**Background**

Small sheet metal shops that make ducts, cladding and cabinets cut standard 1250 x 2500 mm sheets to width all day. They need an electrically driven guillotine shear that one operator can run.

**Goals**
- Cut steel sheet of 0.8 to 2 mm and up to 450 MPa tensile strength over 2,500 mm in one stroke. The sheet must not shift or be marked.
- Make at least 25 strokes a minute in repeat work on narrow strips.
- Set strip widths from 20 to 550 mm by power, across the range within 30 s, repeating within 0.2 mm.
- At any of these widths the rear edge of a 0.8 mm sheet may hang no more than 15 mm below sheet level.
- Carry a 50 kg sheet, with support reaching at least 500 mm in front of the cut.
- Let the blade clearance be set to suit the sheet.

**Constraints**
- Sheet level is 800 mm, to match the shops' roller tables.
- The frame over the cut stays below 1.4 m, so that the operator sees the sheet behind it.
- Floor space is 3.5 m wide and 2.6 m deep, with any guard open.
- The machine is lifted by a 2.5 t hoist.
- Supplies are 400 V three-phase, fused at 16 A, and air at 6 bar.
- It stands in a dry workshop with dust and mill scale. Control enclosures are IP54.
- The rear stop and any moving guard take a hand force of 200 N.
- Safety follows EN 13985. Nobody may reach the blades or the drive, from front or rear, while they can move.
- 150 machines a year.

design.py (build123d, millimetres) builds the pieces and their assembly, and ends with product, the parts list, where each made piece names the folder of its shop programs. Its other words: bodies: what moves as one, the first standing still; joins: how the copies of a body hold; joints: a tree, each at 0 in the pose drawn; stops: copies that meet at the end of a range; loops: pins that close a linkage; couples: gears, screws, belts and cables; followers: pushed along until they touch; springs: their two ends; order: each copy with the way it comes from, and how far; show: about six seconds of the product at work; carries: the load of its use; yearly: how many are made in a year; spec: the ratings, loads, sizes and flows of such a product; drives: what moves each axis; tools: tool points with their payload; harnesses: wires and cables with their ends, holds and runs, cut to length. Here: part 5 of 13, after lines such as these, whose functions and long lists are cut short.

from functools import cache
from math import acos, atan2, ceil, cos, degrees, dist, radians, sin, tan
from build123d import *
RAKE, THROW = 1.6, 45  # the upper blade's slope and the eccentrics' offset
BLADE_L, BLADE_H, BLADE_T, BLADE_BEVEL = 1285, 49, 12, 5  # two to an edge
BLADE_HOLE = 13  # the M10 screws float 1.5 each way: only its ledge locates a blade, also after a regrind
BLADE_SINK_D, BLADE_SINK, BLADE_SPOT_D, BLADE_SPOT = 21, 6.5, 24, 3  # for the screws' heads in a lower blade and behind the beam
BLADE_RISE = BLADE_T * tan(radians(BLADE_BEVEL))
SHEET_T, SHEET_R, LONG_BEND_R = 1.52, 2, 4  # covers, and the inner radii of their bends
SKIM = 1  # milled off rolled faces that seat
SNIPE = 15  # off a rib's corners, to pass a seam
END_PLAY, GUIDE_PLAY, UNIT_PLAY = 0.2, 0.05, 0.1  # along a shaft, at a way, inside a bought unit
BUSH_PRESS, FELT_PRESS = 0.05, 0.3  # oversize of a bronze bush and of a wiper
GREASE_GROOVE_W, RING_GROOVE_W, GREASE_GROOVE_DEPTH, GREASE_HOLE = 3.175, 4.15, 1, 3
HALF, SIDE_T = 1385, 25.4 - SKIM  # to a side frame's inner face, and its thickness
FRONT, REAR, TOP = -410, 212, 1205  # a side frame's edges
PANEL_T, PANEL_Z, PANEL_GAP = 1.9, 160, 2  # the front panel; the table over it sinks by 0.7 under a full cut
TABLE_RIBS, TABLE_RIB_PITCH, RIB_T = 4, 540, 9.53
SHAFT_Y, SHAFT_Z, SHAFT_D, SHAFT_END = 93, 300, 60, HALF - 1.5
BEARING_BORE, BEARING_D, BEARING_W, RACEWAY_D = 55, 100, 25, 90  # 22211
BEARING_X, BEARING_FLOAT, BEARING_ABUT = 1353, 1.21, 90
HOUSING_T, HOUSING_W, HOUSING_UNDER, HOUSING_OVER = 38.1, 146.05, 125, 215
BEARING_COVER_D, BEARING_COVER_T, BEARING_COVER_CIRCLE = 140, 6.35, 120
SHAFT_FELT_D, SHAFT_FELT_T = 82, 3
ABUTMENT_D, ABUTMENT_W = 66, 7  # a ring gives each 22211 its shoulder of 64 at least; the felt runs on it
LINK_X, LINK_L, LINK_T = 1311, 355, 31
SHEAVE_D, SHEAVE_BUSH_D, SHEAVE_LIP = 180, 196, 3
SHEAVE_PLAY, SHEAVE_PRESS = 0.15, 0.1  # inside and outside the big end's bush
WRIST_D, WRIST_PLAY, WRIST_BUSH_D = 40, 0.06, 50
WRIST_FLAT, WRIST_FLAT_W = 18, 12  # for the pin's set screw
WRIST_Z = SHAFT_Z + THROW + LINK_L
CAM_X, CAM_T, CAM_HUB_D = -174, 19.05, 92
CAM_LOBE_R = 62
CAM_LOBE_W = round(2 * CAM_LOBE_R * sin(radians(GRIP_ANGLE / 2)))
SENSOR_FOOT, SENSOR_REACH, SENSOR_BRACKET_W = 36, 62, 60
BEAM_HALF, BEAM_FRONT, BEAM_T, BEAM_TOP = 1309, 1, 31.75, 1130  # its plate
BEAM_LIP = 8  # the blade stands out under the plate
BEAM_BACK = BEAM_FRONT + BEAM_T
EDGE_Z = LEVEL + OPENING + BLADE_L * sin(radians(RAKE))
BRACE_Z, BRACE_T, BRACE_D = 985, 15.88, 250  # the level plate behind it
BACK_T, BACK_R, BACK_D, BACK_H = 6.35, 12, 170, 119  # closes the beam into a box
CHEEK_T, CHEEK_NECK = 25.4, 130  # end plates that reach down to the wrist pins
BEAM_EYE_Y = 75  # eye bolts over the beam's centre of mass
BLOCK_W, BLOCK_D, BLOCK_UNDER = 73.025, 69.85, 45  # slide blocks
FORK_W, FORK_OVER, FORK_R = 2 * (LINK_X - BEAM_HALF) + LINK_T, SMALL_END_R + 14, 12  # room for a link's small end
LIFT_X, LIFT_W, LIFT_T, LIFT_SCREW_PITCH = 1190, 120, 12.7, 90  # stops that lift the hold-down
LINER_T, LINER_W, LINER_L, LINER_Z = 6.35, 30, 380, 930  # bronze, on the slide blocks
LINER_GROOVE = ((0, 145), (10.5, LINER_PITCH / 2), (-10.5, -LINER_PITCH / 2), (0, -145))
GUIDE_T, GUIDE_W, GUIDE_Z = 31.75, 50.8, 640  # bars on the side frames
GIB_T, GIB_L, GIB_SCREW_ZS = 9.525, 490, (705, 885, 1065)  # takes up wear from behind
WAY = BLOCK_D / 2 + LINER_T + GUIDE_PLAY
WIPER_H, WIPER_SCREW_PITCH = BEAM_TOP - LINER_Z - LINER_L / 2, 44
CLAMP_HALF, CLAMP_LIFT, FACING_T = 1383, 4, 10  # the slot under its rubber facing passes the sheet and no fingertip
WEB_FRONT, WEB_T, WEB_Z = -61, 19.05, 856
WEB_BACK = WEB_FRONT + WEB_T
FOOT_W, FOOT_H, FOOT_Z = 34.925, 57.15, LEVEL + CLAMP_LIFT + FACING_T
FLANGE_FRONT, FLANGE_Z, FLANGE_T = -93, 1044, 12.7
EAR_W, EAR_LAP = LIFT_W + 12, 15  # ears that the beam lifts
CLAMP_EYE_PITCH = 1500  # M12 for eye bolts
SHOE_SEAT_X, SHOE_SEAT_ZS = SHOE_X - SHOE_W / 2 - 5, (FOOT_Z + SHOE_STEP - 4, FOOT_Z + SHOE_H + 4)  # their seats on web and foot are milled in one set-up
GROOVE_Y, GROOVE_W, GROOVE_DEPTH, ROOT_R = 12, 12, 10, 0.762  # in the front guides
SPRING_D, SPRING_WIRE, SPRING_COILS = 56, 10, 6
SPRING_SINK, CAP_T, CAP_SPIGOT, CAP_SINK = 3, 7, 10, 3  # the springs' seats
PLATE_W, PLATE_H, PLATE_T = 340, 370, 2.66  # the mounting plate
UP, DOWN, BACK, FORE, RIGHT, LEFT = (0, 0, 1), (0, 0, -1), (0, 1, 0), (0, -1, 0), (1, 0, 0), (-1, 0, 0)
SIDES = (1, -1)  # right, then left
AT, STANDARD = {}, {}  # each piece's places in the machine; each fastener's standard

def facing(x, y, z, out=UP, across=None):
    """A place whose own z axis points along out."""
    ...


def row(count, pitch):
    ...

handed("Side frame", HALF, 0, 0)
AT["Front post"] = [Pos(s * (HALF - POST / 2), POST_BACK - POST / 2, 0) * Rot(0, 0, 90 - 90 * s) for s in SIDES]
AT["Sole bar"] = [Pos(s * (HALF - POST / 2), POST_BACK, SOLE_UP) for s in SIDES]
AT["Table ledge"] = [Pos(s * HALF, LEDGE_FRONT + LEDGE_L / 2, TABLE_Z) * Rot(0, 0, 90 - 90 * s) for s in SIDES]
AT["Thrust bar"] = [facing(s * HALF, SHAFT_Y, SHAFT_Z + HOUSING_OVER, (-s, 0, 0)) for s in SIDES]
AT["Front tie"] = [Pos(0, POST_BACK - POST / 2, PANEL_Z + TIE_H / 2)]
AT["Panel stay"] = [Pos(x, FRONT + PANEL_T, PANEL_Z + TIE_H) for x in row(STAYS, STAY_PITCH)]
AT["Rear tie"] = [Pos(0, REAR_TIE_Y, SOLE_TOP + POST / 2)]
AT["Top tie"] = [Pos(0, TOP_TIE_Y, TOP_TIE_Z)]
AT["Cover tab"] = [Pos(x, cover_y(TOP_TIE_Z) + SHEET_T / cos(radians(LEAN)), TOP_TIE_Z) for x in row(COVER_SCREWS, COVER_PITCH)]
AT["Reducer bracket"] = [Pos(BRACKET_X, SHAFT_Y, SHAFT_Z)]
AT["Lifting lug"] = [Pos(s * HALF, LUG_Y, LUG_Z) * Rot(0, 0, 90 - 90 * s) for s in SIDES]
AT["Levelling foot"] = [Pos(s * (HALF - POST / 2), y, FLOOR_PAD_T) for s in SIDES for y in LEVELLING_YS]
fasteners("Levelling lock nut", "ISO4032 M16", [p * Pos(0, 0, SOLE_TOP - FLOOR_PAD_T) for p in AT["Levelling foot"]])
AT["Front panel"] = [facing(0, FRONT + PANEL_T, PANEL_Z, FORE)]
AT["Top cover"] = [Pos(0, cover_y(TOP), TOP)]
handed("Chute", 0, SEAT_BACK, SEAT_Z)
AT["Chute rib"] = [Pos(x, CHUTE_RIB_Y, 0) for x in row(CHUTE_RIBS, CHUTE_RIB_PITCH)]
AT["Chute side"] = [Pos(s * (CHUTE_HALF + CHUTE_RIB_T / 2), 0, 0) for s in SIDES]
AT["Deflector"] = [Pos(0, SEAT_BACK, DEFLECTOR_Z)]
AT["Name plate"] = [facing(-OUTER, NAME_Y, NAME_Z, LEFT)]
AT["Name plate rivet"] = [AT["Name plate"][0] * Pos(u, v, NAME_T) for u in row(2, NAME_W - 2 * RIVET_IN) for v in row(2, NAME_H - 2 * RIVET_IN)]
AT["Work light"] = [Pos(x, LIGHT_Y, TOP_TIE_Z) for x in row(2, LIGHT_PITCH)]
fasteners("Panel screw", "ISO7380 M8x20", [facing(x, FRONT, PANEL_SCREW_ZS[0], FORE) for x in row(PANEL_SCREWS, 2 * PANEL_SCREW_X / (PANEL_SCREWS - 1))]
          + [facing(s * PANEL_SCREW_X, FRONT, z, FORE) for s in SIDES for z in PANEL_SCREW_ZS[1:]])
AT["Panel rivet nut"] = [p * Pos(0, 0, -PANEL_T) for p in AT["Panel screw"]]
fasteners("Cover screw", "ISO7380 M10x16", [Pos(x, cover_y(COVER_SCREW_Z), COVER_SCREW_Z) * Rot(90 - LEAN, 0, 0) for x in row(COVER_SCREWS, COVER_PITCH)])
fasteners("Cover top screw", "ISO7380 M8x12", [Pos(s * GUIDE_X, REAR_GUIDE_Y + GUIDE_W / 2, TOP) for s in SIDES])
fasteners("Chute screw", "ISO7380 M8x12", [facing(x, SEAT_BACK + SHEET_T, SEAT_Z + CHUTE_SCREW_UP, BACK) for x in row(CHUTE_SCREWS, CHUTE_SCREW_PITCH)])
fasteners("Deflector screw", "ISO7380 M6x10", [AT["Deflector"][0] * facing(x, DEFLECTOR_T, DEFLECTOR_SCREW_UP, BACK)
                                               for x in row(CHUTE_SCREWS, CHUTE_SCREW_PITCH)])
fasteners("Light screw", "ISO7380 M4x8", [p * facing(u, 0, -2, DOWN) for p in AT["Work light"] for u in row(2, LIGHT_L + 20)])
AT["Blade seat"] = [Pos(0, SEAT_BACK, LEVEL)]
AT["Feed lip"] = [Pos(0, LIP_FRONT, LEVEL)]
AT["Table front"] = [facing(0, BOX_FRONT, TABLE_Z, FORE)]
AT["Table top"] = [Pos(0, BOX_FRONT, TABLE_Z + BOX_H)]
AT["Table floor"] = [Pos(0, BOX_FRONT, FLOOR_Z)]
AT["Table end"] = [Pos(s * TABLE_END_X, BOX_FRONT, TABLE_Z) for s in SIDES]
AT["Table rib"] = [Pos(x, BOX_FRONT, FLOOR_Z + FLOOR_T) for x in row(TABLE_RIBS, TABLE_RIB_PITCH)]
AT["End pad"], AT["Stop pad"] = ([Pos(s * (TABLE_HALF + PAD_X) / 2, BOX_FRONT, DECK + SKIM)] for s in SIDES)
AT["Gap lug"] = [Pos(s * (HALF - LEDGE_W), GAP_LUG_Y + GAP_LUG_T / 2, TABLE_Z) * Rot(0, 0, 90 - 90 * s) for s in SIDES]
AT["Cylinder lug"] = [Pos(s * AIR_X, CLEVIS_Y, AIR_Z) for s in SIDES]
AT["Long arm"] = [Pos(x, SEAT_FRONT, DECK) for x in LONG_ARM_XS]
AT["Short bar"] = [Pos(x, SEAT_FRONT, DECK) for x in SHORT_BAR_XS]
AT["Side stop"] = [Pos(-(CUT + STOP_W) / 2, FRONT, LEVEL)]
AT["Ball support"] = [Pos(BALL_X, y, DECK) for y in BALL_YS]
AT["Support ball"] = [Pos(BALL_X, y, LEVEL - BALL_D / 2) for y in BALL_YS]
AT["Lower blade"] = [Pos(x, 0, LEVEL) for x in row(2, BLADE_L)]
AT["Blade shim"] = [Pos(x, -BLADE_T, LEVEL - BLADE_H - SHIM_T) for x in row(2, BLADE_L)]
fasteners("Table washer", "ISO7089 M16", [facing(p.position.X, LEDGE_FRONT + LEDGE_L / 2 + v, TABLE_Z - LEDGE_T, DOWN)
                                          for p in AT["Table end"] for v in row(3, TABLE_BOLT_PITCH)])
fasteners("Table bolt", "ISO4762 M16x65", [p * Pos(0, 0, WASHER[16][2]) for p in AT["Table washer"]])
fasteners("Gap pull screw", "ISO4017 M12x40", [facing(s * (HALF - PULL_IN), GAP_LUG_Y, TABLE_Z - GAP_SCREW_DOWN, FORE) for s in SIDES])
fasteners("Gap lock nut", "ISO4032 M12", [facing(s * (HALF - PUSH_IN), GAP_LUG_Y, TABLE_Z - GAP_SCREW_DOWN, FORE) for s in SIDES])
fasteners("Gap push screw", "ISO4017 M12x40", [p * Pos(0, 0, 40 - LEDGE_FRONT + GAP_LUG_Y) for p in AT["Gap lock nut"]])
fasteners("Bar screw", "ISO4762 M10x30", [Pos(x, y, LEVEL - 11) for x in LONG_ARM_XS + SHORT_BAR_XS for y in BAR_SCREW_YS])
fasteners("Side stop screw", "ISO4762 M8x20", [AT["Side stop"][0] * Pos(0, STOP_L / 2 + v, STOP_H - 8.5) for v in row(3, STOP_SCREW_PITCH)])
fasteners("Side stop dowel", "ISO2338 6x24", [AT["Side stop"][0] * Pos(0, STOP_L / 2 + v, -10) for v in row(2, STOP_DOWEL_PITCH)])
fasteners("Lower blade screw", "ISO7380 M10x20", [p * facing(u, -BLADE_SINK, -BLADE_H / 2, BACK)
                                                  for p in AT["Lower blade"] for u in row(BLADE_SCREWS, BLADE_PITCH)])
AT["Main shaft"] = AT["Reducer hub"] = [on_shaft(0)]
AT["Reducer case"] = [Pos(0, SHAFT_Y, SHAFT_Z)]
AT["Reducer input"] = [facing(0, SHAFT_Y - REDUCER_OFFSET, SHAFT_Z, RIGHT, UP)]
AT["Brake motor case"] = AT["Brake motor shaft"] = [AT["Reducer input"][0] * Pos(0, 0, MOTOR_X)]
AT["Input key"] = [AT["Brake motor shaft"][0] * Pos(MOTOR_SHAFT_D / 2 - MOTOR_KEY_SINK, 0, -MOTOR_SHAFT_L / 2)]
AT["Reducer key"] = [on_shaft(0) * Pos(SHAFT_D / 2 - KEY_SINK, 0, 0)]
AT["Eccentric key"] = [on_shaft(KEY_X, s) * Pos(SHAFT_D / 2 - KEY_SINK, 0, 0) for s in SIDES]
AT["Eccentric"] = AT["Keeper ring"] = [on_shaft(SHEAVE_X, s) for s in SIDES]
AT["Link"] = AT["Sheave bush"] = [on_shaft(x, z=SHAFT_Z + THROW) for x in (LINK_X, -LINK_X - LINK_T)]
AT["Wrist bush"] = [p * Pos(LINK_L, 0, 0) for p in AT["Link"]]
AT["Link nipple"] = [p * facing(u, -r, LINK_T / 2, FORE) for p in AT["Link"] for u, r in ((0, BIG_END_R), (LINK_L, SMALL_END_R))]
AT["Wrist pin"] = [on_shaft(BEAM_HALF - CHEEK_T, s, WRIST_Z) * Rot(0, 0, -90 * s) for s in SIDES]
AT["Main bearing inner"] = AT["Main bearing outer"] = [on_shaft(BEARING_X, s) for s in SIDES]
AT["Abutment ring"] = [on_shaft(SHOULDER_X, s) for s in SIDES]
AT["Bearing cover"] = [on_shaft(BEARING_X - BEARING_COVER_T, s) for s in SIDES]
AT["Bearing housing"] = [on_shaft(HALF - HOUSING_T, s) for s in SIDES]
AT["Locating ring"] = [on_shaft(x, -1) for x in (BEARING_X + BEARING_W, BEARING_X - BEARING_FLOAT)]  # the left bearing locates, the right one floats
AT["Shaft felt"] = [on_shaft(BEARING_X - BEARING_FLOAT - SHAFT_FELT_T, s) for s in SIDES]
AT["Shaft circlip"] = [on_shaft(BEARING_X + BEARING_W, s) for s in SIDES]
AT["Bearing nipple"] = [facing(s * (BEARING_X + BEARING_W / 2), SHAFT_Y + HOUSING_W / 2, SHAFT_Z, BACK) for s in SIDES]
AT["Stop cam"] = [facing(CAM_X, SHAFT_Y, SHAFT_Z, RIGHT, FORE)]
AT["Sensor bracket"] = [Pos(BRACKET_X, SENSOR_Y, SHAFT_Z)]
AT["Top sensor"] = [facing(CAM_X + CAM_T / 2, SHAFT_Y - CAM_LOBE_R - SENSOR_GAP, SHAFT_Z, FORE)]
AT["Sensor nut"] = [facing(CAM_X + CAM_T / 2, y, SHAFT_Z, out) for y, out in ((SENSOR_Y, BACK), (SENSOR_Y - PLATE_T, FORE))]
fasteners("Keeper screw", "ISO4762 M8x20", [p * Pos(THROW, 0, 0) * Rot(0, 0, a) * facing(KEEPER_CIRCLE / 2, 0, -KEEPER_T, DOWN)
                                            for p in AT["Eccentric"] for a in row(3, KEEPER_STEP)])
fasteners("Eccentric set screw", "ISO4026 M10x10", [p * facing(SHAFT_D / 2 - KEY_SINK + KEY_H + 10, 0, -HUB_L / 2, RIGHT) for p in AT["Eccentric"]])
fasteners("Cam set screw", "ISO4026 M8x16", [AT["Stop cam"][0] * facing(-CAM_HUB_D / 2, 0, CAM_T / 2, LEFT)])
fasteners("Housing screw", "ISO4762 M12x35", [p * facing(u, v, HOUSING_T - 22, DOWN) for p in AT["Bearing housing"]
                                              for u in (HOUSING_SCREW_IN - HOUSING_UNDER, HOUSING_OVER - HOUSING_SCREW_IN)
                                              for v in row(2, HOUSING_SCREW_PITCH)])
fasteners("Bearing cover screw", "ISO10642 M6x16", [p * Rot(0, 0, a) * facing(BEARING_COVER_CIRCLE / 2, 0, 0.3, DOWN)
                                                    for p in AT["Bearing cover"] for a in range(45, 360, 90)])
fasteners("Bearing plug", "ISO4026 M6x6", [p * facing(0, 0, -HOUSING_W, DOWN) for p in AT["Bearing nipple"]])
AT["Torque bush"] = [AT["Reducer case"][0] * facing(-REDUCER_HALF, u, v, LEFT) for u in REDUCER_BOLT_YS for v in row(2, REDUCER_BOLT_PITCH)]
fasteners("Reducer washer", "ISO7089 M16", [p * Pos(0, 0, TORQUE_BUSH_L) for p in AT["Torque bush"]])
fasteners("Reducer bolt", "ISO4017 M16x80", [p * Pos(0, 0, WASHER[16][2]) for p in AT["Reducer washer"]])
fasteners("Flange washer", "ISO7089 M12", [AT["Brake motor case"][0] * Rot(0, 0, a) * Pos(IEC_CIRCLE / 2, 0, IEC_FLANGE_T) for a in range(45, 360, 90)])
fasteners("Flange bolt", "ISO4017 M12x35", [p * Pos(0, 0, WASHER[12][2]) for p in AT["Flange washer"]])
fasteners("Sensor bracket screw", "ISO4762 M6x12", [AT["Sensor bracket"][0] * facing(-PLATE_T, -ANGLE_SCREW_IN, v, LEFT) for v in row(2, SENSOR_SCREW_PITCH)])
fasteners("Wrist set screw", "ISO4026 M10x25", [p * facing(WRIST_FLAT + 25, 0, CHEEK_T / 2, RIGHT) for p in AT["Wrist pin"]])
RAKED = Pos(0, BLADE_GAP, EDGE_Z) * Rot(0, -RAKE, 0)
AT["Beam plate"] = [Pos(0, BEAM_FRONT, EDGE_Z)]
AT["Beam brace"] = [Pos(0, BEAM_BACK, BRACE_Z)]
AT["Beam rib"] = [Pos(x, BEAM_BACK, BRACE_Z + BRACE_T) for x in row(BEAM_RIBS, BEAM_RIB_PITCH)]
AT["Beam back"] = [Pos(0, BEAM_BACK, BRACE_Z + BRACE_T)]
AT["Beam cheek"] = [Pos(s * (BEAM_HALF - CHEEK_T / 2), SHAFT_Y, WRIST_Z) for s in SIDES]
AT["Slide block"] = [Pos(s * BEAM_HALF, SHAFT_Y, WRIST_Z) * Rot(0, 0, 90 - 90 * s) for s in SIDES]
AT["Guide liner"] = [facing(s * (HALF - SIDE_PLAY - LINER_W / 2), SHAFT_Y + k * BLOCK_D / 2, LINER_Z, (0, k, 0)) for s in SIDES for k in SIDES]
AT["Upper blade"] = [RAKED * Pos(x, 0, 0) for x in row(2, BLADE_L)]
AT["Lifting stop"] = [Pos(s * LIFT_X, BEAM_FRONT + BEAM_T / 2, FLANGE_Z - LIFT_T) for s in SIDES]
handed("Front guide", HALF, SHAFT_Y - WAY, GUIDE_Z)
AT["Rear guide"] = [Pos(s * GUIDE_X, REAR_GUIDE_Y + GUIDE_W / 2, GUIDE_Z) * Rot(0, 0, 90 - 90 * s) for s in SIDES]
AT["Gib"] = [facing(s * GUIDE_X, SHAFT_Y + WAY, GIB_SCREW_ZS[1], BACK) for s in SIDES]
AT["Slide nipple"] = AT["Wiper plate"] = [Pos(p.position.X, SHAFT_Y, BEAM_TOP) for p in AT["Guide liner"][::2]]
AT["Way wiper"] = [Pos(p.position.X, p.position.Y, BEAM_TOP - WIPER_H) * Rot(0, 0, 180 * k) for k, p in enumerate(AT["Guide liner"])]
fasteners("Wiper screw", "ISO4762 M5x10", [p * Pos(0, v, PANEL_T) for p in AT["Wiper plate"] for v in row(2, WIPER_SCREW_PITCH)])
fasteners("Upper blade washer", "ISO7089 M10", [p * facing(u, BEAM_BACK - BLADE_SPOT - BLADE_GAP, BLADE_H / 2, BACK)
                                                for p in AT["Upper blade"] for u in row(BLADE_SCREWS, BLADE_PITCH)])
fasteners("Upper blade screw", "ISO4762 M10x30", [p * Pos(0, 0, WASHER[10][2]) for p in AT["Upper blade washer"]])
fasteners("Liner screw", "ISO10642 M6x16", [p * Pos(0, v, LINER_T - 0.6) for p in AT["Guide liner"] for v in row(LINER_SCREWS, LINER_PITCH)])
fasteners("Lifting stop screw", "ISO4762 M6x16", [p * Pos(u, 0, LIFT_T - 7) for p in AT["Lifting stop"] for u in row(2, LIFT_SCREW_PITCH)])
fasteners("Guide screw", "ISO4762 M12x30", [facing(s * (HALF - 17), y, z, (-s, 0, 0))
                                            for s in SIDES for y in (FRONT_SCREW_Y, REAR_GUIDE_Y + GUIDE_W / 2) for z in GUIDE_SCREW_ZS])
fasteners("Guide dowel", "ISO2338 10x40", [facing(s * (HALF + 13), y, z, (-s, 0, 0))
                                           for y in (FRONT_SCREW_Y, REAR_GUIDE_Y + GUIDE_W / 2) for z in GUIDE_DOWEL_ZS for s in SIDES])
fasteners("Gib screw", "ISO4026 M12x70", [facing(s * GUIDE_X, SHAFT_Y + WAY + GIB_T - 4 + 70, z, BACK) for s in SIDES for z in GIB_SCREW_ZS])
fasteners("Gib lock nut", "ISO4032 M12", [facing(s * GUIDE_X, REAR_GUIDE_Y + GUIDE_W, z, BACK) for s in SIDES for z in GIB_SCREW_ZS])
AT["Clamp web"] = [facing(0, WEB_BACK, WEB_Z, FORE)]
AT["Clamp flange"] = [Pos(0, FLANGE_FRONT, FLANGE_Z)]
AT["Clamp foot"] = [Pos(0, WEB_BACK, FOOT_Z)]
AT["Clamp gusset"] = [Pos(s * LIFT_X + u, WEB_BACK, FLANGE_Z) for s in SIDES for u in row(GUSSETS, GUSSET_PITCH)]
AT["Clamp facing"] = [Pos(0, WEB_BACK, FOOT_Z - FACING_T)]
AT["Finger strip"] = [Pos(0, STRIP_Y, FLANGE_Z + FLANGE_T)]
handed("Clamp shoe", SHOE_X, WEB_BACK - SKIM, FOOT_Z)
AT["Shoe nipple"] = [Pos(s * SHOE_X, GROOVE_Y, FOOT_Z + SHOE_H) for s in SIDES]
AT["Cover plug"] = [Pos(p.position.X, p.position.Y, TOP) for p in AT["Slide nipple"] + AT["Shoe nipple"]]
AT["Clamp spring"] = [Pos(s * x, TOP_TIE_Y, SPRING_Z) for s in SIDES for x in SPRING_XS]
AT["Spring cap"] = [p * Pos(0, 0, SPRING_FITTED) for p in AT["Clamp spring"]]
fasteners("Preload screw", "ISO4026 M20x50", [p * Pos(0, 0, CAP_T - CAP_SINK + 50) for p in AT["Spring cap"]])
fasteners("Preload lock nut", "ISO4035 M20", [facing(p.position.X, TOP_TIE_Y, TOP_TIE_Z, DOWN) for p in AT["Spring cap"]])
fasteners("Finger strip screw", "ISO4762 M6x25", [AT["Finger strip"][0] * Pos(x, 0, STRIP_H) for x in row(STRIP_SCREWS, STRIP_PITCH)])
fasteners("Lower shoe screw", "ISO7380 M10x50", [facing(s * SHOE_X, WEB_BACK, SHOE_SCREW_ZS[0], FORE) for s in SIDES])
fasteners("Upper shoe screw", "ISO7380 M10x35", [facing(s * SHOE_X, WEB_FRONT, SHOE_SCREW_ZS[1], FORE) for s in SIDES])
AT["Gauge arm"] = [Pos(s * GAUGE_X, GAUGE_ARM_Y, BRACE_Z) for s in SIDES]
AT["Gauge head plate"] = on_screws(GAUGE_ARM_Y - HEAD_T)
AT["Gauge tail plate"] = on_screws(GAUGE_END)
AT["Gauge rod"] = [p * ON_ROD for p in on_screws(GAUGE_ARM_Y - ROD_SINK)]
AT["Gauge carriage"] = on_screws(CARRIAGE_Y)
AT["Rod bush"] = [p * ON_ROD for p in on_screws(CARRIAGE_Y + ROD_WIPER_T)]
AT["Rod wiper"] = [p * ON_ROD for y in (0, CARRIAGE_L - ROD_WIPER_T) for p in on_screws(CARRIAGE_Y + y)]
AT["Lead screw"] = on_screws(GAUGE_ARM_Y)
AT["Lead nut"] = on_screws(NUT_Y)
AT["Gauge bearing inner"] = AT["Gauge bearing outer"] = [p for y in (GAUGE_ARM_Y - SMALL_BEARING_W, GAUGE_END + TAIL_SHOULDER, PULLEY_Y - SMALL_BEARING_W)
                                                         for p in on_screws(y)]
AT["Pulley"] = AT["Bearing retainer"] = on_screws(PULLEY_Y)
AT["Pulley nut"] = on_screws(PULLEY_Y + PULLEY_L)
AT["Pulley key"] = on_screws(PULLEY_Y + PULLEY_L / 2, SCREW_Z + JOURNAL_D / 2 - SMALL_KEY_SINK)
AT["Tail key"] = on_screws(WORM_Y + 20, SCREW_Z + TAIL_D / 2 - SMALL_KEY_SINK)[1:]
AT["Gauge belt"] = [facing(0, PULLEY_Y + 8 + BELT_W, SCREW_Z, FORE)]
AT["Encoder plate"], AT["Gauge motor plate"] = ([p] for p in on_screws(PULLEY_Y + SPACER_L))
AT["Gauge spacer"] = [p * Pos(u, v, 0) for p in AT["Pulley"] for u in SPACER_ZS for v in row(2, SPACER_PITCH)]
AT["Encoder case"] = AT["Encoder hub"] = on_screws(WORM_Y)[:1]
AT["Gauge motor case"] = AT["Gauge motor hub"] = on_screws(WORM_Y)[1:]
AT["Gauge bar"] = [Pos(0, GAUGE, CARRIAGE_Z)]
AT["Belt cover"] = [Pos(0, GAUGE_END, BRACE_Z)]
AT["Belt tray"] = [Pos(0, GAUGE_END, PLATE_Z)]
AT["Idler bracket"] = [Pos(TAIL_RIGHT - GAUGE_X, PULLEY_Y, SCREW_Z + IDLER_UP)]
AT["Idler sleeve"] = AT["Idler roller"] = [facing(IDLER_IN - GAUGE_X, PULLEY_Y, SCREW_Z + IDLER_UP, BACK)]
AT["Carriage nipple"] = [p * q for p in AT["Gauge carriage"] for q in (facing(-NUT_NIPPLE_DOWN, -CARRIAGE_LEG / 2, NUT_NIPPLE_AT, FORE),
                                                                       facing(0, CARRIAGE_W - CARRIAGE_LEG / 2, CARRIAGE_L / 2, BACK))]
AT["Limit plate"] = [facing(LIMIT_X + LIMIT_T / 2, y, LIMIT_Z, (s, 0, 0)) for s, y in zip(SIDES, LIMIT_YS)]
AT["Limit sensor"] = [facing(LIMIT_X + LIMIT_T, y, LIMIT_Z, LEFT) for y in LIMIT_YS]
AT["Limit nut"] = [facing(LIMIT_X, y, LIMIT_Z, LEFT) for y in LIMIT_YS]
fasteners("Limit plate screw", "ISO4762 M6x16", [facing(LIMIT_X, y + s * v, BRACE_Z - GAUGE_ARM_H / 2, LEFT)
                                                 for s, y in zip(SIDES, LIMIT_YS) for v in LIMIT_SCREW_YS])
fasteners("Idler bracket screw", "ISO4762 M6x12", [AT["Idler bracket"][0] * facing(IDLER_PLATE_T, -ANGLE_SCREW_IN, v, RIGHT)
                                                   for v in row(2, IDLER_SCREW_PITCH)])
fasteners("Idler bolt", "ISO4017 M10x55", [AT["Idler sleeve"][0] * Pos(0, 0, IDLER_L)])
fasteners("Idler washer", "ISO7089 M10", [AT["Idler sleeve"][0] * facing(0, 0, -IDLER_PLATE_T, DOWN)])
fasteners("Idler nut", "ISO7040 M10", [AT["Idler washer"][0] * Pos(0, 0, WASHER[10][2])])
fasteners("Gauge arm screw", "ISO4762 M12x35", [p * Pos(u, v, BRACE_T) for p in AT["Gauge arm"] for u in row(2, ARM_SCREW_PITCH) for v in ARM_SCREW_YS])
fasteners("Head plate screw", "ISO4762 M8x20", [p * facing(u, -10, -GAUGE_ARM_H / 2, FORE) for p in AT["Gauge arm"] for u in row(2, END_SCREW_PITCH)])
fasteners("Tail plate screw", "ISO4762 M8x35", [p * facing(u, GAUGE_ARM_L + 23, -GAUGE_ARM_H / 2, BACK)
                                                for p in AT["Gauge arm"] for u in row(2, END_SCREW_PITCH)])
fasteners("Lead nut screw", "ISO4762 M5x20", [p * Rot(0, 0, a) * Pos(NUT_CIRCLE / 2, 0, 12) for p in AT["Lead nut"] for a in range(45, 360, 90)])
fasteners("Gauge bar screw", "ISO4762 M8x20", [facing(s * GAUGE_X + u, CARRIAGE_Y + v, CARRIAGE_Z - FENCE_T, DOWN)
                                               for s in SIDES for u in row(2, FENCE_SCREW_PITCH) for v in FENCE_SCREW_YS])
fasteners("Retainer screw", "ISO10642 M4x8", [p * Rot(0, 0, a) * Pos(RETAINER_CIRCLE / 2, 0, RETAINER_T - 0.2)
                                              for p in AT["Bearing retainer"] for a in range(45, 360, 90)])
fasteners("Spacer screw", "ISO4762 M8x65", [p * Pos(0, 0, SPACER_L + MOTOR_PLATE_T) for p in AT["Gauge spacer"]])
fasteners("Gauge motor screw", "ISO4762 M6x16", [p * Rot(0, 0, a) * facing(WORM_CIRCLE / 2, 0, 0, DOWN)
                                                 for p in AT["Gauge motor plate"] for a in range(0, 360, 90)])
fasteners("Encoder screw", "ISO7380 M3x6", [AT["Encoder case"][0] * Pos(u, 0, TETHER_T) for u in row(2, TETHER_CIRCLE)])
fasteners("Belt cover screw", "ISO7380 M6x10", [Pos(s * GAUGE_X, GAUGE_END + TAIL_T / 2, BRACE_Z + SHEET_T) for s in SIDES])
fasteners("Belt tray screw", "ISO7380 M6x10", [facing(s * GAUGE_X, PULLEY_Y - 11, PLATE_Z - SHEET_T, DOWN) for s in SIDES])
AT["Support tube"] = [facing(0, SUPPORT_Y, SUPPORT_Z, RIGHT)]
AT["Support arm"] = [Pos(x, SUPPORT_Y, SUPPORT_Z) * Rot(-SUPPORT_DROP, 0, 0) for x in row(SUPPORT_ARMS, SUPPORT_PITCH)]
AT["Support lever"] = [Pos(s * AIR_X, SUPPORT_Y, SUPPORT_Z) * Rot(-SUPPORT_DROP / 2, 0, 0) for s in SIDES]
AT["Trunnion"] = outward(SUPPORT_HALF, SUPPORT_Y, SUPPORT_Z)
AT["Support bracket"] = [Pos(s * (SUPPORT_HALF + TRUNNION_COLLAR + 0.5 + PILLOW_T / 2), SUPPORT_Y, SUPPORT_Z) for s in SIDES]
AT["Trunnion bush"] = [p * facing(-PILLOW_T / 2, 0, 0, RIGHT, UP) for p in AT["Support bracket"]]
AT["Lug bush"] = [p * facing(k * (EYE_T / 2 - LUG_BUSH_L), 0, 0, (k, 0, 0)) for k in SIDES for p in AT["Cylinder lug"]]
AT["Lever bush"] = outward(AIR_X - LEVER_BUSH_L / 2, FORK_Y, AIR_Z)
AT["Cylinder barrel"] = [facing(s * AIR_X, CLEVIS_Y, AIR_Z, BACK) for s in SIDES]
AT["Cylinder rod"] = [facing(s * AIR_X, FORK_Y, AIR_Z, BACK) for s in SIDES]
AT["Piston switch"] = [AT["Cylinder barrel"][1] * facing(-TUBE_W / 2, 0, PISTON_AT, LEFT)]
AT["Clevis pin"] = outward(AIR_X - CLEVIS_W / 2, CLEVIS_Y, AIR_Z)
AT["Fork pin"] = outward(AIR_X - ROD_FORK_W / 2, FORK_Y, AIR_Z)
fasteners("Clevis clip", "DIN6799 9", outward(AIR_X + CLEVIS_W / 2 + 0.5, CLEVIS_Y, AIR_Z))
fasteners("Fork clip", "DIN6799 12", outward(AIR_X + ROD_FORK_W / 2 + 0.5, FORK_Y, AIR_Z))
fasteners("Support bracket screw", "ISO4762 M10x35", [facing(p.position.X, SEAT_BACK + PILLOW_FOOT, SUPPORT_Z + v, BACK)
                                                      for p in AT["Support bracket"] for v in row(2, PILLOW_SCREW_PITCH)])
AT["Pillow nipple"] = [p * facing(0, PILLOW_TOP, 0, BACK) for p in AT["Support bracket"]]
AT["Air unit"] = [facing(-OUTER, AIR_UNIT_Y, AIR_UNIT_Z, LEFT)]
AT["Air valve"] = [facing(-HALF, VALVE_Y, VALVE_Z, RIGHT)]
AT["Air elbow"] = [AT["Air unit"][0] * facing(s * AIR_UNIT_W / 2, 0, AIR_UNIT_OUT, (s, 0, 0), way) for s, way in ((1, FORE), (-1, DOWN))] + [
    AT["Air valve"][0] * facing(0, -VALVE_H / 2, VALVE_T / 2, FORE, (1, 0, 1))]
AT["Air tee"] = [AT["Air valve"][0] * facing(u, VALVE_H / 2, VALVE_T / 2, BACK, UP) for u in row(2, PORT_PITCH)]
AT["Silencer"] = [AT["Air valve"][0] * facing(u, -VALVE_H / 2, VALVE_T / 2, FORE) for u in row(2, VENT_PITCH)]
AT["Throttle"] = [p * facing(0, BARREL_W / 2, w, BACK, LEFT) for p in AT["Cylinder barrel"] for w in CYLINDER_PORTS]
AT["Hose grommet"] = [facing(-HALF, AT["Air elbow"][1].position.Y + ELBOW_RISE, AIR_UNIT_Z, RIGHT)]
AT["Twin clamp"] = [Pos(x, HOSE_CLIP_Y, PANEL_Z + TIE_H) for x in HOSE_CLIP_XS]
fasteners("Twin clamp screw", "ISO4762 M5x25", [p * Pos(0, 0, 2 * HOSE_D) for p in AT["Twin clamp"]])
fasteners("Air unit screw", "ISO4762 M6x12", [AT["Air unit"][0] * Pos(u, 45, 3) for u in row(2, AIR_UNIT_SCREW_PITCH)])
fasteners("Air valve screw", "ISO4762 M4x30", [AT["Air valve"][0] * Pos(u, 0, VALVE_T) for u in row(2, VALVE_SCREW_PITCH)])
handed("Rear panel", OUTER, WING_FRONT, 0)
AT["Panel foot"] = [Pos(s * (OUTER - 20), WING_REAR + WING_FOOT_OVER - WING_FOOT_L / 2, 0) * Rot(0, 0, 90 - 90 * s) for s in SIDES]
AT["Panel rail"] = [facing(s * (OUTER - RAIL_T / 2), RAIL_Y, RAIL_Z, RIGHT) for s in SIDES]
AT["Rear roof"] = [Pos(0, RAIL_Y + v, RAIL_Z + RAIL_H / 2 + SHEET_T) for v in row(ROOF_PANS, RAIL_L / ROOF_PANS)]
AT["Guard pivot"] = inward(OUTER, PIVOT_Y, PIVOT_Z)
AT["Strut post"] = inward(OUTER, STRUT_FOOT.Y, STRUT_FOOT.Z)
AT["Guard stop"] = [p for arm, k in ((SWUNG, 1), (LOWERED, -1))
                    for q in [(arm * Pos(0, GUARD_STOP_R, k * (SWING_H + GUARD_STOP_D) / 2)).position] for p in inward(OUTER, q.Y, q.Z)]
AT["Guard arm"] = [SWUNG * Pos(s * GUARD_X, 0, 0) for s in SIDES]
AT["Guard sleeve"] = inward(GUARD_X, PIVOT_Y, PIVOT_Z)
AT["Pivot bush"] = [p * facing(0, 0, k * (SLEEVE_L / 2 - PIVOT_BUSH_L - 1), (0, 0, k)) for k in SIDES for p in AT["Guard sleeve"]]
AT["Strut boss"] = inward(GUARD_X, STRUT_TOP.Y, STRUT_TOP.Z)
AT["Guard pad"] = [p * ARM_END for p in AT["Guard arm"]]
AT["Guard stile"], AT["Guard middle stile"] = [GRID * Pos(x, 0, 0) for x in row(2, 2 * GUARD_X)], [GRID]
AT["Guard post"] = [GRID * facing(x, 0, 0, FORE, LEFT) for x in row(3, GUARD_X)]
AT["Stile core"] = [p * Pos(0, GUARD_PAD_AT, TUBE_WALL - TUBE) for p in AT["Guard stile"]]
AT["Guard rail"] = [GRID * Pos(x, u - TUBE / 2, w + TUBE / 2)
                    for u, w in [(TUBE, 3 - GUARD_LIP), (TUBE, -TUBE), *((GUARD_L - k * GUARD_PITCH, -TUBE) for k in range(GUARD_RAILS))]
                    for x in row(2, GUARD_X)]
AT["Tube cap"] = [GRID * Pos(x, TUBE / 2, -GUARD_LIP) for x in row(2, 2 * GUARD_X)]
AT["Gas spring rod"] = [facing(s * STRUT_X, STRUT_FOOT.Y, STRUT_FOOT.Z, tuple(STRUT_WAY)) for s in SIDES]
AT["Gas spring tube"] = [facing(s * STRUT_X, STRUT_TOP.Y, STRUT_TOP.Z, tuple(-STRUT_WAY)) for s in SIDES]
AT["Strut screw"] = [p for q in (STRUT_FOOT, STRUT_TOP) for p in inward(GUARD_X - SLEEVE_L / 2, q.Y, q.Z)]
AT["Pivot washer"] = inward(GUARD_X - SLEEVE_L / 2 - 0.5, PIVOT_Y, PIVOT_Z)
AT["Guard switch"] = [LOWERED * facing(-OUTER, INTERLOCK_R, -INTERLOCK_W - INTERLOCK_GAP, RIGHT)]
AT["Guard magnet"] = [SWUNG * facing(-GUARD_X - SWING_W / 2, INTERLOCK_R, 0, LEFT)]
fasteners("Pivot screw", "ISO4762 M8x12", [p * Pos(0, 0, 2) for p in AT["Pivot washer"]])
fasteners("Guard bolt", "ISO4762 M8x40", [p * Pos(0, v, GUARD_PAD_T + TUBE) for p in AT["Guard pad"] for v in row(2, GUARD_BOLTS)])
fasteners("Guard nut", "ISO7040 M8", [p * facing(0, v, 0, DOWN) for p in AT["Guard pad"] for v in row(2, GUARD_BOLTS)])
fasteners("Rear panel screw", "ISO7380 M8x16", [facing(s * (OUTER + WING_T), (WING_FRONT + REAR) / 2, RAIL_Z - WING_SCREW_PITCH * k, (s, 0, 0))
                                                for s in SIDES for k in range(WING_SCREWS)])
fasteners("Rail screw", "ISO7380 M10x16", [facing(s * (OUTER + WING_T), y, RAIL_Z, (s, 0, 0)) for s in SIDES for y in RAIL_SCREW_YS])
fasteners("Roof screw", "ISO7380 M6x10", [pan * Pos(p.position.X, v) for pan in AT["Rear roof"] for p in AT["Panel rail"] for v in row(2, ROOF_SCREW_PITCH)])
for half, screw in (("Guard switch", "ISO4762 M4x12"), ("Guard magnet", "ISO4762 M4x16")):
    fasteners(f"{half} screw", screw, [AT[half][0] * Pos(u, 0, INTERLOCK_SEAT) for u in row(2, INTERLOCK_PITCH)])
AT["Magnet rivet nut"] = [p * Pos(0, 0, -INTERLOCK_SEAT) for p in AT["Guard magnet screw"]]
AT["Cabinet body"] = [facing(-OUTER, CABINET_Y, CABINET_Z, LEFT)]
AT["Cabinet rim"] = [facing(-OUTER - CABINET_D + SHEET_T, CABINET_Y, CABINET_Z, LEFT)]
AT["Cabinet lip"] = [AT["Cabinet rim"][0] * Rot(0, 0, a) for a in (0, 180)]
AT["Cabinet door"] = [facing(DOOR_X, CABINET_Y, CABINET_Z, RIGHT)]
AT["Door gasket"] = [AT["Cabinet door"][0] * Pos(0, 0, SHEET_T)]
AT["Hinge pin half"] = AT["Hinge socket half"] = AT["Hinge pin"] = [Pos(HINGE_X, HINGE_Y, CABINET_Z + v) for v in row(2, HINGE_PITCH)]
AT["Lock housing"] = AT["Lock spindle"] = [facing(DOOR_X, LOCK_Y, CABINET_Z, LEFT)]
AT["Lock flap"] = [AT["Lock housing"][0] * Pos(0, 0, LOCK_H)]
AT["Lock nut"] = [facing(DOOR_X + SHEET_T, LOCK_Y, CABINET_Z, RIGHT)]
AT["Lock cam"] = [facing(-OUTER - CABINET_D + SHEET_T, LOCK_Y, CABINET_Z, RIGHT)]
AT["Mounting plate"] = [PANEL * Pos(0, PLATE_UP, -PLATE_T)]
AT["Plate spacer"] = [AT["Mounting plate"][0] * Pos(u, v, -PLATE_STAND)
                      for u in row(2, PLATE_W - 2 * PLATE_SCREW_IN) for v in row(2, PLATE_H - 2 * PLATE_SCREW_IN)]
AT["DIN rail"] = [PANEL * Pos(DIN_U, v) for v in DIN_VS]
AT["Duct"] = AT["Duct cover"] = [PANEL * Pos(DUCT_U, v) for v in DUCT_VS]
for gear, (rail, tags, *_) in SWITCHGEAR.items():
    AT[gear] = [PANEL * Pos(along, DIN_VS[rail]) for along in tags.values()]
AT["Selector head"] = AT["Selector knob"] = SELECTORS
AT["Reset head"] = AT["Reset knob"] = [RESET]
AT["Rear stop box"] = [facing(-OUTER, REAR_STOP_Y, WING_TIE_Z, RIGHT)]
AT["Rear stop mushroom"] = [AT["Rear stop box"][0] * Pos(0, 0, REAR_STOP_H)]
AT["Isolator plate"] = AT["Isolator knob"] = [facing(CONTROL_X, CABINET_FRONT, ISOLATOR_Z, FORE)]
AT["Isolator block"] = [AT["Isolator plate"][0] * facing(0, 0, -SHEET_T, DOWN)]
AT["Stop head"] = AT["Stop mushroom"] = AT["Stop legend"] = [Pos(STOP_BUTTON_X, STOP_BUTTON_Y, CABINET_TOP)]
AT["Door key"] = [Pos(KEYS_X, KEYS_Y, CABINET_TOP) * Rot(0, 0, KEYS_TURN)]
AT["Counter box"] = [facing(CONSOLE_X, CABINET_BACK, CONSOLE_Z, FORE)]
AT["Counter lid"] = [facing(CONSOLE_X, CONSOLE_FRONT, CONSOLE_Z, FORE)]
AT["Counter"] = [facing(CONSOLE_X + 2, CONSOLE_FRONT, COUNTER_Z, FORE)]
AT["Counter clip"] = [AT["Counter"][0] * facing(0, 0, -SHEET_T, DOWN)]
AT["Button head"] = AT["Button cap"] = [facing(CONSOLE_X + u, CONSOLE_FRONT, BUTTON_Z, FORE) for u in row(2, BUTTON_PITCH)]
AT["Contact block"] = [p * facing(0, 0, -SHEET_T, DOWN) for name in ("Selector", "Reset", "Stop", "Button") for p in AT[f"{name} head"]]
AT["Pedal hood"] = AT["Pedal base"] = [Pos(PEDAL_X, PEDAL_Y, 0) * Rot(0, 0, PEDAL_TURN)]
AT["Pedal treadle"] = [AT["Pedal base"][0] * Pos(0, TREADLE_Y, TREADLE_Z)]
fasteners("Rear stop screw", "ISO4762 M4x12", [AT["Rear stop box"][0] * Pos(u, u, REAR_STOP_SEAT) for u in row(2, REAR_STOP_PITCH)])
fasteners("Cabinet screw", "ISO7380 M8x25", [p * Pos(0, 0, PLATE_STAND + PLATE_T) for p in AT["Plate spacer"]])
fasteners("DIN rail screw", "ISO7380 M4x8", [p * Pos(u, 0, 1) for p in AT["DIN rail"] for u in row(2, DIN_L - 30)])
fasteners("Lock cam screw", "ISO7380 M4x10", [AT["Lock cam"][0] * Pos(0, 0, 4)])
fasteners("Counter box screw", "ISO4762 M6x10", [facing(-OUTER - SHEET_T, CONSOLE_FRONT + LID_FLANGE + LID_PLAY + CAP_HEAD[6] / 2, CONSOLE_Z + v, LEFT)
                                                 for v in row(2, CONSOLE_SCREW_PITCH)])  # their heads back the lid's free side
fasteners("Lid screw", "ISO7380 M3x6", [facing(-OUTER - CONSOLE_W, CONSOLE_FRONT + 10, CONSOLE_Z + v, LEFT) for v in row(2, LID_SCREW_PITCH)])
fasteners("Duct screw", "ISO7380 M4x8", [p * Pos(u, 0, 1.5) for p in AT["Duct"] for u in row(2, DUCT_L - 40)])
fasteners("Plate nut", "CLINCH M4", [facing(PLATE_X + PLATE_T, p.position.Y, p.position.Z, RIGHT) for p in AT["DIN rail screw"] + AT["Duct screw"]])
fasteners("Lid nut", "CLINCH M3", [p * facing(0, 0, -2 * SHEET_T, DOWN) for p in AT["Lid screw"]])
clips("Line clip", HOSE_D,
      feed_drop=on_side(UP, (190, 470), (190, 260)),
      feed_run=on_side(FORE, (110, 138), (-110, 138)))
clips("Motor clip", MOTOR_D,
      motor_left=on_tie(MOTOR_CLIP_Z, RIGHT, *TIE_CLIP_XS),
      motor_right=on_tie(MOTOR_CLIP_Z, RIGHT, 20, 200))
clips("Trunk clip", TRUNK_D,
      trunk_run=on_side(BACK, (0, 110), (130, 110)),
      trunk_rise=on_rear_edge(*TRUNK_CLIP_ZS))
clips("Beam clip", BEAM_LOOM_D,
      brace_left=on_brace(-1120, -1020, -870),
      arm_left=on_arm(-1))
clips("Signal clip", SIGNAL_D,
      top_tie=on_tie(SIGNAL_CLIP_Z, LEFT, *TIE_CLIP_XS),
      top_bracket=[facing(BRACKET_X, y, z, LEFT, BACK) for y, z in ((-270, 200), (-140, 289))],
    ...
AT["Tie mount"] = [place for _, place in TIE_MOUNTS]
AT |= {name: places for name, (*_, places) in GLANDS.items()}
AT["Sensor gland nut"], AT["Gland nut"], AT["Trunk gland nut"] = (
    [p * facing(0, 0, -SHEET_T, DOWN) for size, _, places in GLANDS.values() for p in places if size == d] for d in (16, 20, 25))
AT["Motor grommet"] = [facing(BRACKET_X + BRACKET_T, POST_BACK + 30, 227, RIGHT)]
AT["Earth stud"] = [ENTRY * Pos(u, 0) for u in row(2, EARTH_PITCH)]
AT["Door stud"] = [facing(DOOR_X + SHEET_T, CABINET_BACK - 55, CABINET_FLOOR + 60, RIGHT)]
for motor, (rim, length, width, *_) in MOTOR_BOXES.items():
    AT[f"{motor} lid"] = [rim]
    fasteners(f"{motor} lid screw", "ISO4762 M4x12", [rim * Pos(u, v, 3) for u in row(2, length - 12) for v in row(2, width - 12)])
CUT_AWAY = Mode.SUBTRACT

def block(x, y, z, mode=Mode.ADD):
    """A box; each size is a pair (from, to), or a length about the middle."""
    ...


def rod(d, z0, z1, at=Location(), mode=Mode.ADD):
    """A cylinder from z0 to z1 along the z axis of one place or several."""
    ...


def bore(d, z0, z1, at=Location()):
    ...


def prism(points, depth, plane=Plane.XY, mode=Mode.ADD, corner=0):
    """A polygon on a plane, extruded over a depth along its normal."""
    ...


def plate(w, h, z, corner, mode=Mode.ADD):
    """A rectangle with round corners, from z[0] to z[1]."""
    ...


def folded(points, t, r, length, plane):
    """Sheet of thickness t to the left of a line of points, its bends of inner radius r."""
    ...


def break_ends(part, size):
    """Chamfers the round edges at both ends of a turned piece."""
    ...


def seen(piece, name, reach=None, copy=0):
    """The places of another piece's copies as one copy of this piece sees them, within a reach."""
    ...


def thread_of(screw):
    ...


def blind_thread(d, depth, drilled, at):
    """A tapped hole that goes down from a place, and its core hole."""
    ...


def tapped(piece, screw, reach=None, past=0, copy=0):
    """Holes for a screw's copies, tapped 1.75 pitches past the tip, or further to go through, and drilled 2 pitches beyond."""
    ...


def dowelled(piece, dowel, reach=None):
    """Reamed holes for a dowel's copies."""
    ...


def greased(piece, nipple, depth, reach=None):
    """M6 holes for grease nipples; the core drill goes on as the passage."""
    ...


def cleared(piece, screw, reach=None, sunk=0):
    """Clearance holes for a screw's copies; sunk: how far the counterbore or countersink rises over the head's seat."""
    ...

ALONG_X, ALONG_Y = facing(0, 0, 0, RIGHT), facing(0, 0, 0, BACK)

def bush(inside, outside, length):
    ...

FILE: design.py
def greased_bush(size, seat, press, length, toward):
    """A bush with a ring groove, fed by a hole on the side of its nipple; its bore is as much over size as pressing it in takes away."""
    inside, outside = size + press, seat + press
    with BuildPart() as part:
        add(bush(inside, outside, length))
        bore(inside + 2 * GREASE_GROOVE_DEPTH, (length - RING_GROOVE_W) / 2, (length + RING_GROOVE_W) / 2)
        bore(GREASE_HOLE, 0, outside, facing(0, 0, length / 2, toward))
    return part.part


def make_sheave_bush():
    return greased_bush(SHEAVE_D, SHEAVE_BUSH_D, SHEAVE_PRESS, LINK_T, FORE)


def make_wrist_bush():
    return greased_bush(WRIST_D, WRIST_BUSH_D, BUSH_PRESS, LINK_T, FORE)


def make_wrist_pin():
    with BuildPart() as part:
        rod(WRIST_D - WRIST_PLAY, 0, CHEEK_T + BLOCK_W - 1)
        break_ends(part, 1.5)
        block((WRIST_FLAT, WRIST_D), WRIST_D, ((CHEEK_T - WRIST_FLAT_W) / 2, (CHEEK_T + WRIST_FLAT_W) / 2), CUT_AWAY)
        bore(16, 0, 24)  # M16 for a puller
        bore(14, 0, CHEEK_T + BLOCK_W)
    return part.part


def make_bearing_housing():
    """The side frame closes its outer side."""
    mouth = BEARING_X - HALF + HOUSING_T
    with BuildPart() as part:
        block((-HOUSING_UNDER, HOUSING_OVER), HOUSING_W, (0, HOUSING_T))
        bore(BEARING_D, 0, mouth + BEARING_W + BEARING_FLOAT)  # H7 seat for 22211
        bore(BEARING_COVER_D + 1, 0, mouth)
        chamfer(part.edges().filter_by(GeomType.CIRCLE).group_by(SortBy.RADIUS)[0].sort_by(Axis.Z)[0], 1)
        bore(BEARING_ABUT, 0, HOUSING_T)
        cleared("Bearing housing", "Housing screw", LINK_L, sunk=17)
        tapped("Bearing housing", "Bearing cover screw", LINK_L)
        for mouthpiece in ("Bearing nipple", "Bearing plug"):  # tapped at both edges, so that it fits either side
            greased("Bearing housing", mouthpiece, 26, LINK_L)
    return part.part


def make_bearing_cover():
    recess = BEARING_COVER_T - BEARING_FLOAT
    with BuildPart() as part:
        rod(BEARING_COVER_D, 0, BEARING_COVER_T)
        bore(BEARING_D + 0.5, recess, BEARING_COVER_T)
        bore(SHAFT_FELT_D, recess - SHAFT_FELT_T, recess)
        bore(ABUTMENT_D + 2, 0, recess)
        cleared("Bearing cover", "Bearing cover screw", LINK_L, sunk=1)
    return part.part


def make_abutment_ring():
    with BuildPart() as part:
        rod(ABUTMENT_D, 0, ABUTMENT_W)
        bore(BEARING_BORE + 0.1, 0, ABUTMENT_W)
        break_ends(part, 0.5)
    return part.part


def make_locating_ring():
    return ring(BEARING_ABUT, BEARING_D - 0.4, BEARING_FLOAT)


def make_shaft_felt():
    return ring(ABUTMENT_D - 2 * FELT_PRESS, SHAFT_FELT_D, SHAFT_FELT_T)


def make_stop_cam():
    """The lobe's first edge stops the crank at top centre, its second at the grip angle; the set screw lets it be turned to suit the brake."""
    with BuildPart() as part:
        rod(2 * CAM_LOBE_R, 0, CAM_T)
        block((0, CAM_LOBE_R), CAM_LOBE_W, (0, CAM_T), Mode.INTERSECT)
        rod(CAM_HUB_D, 0, CAM_T)
        fillet([e for e in part.edges().filter_by(Axis.Z) if SHAFT_D / 2 < e.center().X < CAM_HUB_D / 2 and abs(e.center().Y) > 1], 6)
        bore(SHAFT_D, 0, CAM_T)
        bore(8, -20, 1, seen("Stop cam", "Cam set screw"))
    return part.part


def make_sensor_bracket():
    with BuildPart() as part:
        folded([(0, -SENSOR_FOOT), (0, 0), (-SENSOR_REACH, 0)], PLATE_T, 3, SENSOR_BRACKET_W, Plane.XY)
        bore(18.5, 0, SENSOR_REACH, seen("Sensor bracket", "Top sensor"))  # M18 sensor
        cleared("Sensor bracket", "Sensor bracket screw")
    return part.part


# ---------------------------------------------------------------- Blade beam
def make_upper_blade():
    """Two bevelled edges: it is turned end for end when the first is blunt. Its screws are reached from behind, with the hold-down in place."""
    with BuildPart() as part:
        prism([(0, 0), (BLADE_T, BLADE_RISE), (BLADE_T, BLADE_H - BLADE_RISE), (0, BLADE_H)], BLADE_L, Plane.YZ)
        tapped("Upper blade", "Upper blade screw", BLADE_L / 2)
    return part.part


def make_beam_plate():
    rise, top = BEAM_HALF * tan(radians(RAKE)), BEAM_TOP - EDGE_Z
    seat = Plane(AT["Beam plate"][0].inverse() * RAKED * Plane.YZ.location)
    with BuildPart() as part:
        prism([(-BEAM_HALF, BEAM_LIP - rise), (BEAM_HALF, BEAM_LIP + rise), (BEAM_HALF, top), (-BEAM_HALF, top)], (-BEAM_T, 0), Plane.XZ)
        prism([(0, 0), (BLADE_T, 0), (BLADE_T, BLADE_H - BLADE_RISE), (0, BLADE_H)], 2 * HALF, seat, CUT_AWAY)
        with BuildSketch(Plane.XZ):
            with Locations([(s * LIFT_X, FLANGE_Z - LIFT_T - EDGE_Z) for s in SIDES]):
                RectangleRounded(LIFT_W + 22, top, 10, align=(Align.CENTER, Align.MIN))  # for the hold-down's ears
        extrude(amount=-BEAM_T, mode=CUT_AWAY)
        bore(BLADE_HOLE, -BEAM_T, 0, seen("Beam plate", "Upper blade washer"))
        bore(BLADE_SPOT_D, 0, BLADE_SPOT, seen("Beam plate", "Upper blade washer"))
        tapped("Beam plate", "Lifting stop screw")
    return part.part


def make_beam_brace():
    with BuildPart() as part:
        block(2 * (BEAM_HALF - CHEEK_T), (0, BRACE_D), (0, BRACE_T))
        cleared("Beam brace", "Gauge arm screw")
        for screw in ("Beam clip screw", "Signal clip screw"):
            tapped("Beam brace", screw)
    return part.part


def make_beam_rib():
    """A bulkhead in the box; its snipped corners pass the seams and vent each bay."""
    with BuildPart() as part:
        block(RIB_T, (0, BACK_D - BACK_T), (0, BACK_H - BACK_T))
        chamfer(part.edges().filter_by(Axis.X), SNIPE)
    return part.part


def make_beam_back():
    """With plate and brace it forms a tube, so that the cut doesn't twist the blades apart."""
    with BuildPart() as part:
        folded([(BACK_D, 0), (BACK_D, BACK_H), (0, BACK_H)], BACK_T, BACK_R, 2 * (BEAM_HALF - CHEEK_T), Plane.YZ)
        bore(22, 0, BACK_H, [p for p in seen("Beam back", "Gauge arm screw") if p.position.Y < BACK_D])  # for the gauge arms' front screws
    return part.part


def make_beam_cheek():
    front, top, brace = BEAM_BACK - SHAFT_Y, BEAM_TOP - WRIST_Z, BRACE_Z - WRIST_Z
    back, eye = front + BRACE_D, BLOCK_UNDER
    with BuildPart() as part:
        prism([(-eye, -eye), (eye, -eye), (eye, CHEEK_NECK), (back, brace - 15), (back, brace + 30), (front + BACK_D + 10, top),
               (front, top), (front, CHEEK_NECK)], CHEEK_T, Plane.YZ)
        bore(WRIST_D, -CHEEK_T, CHEEK_T, ALONG_X)
        bore(10, 0, eye, ALONG_Y)  # M10 for the wrist pin's set screw
        blind_thread(12, 24, 28, Pos(0, BEAM_EYE_Y - SHAFT_Y, top))
    return part.part


def make_slide_block():
    """Carries two liners; with the cheek it forms the fork for the link. One nipple feeds both."""
    feed = BEAM_TOP - LINER_Z - LINER_GROOVE[0][1]
    with BuildPart() as part:
        block((0, BLOCK_W), BLOCK_D, (-BLOCK_UNDER, BEAM_TOP - WRIST_Z))
        with BuildSketch(Plane.XZ):
            RectangleRounded(2 * FORK_W, 2 * FORK_OVER, FORK_R)
        extrude(amount=BLOCK_D, both=True, mode=CUT_AWAY)
        bore(WRIST_D, 0, BLOCK_W, ALONG_X)
        tapped("Slide block", "Liner screw", HALF)
        tapped("Slide block", "Wiper screw", HALF)
        greased("Slide block", "Slide nipple", feed, HALF)
        bore(8, -BLOCK_D, BLOCK_D, seen("Slide block", "Slide nipple")[0] * facing(0, 0, -feed, BACK))
    return part.part


def make_guide_liner():
    with BuildPart() as part:
        block(LINER_W, LINER_L, (0, LINER_T))
        cleared("Guide liner", "Liner screw", LINER_L, sunk=1)
        with BuildSketch(Plane.XY.offset(LINER_T)):
            for a, b in zip(LINER_GROOVE, LINER_GROOVE[1:]):
                SlotCenterPoint((Vector(a) + Vector(b)) / 2, b, GREASE_GROOVE_W)
        extrude(amount=-GREASE_GROOVE_DEPTH, mode=CUT_AWAY)
        bore(5, 0, LINER_T, [Pos(LINER_GROOVE[0]), Pos(LINER_GROOVE[-1])])  # fed at whichever end is up
    return part.part


def make_way_wiper():
    """Felt over each liner; it keeps scale off the way and spreads the grease."""
    with BuildPart() as part:
        block(LINER_W, (0, LINER_T + GUIDE_PLAY + FELT_PRESS), (0, WIPER_H))
    return part.part


def make_wiper_plate():
    with BuildPart() as part:
        plate(LINER_W - 2, 2 * WAY - 2, (0, PANEL_T), 2)
        bore(12, 0, PANEL_T)  # round the nipple
        cleared("Wiper plate", "Wiper screw", HALF)
    return part.part


def make_lifting_stop():
    with BuildPart() as part:
        block(LIFT_W, BEAM_T, (0, LIFT_T))
        cleared("Lifting stop", "Lifting stop screw", LIFT_W, sunk=8)
    return part.part


def make_front_guide_right():
    """Its rear face guides the beam, its groove the hold-down; round roots keep it from cracking in the quench."""
    groove = GROOVE_Y - SHAFT_Y + WAY
    with BuildPart() as part:
        block((-GUIDE_T, 0), (-GUIDE_W, 0), (0, BEAM_TOP - GUIDE_Z))
        block((-GUIDE_T, GROOVE_DEPTH - GUIDE_T), (groove - GROOVE_W / 2, groove + GROOVE_W / 2), (0, BEAM_TOP - GUIDE_Z), CUT_AWAY)
        fillet(part.edges().filter_by(Axis.Z).group_by(Axis.X)[1], ROOT_R)
        cleared("Front guide right", "Guide screw", HALF, sunk=15)
        fillet(part.edges().filter_by(GeomType.CIRCLE).group_by(SortBy.RADIUS)[-1].group_by(Axis.X)[-1], ROOT_R)
        dowelled("Front guide right", "Guide dowel", HALF)
    return part.part


def make_front_guide_left():
    with BuildPart() as part:
        add(make_front_guide_right().mirror(Plane.YZ))
    return part.part


def make_rear_guide():
    with BuildPart() as part:
        block(GUIDE_T, GUIDE_W, (0, TOP - SHEET_T - GUIDE_Z))
        cleared("Rear guide", "Guide screw", HALF, sunk=15)
        dowelled("Rear guide", "Guide dowel", HALF)
        tapped("Rear guide", "Gib screw", HALF)
        tapped("Rear guide", "Cover top screw", HALF)
        tapped("Rear guide", "Signal clip screw", copy=1)
    return part.part


def make_gib():
    with BuildPart() as part:
        block(GUIDE_T, GIB_L, (0, GIB_T))
        bore(12.2, -thread_of("Gib screw")[1], 0, seen("Gib", "Gib screw", GIB_L))  # it hangs on the screws' tips
    return part.part


# ---------------------------------------------------------------- Hold-down
def make_clamp_web():
    with BuildPart() as part:
        block(2 * CLAMP_HALF, (0, FLANGE_Z - WEB_Z), (0, WEB_T))
        for s in SIDES:
            block((s * SHOE_SEAT_X, s * CLAMP_HALF), tuple(z - WEB_Z for z in SHOE_SEAT_ZS), (0, SKIM), CUT_AWAY)
        cleared("Clamp web", "Upper shoe screw")
    return part.part


def make_clamp_flange():
    with BuildPart() as part:
        block(2 * CLAMP_HALF, (0, WEB_BACK + FOOT_W - FLANGE_FRONT), (0, FLANGE_T))
        with Locations([(s * LIFT_X, 0) for s in SIDES]):
            block(EAR_W, (0, BEAM_FRONT + EAR_LAP - FLANGE_FRONT), (0, FLANGE_T))
        bore(SPRING_D + 1, 0, SPRING_SINK, seen("Clamp flange", "Clamp spring"))
        bore(12, 0, FLANGE_T, [Pos(x, WEB_BACK + FOOT_W / 2 - FLANGE_FRONT) for x in row(2, CLAMP_EYE_PITCH)])
        tapped("Clamp flange", "Finger strip screw")
    return part.part
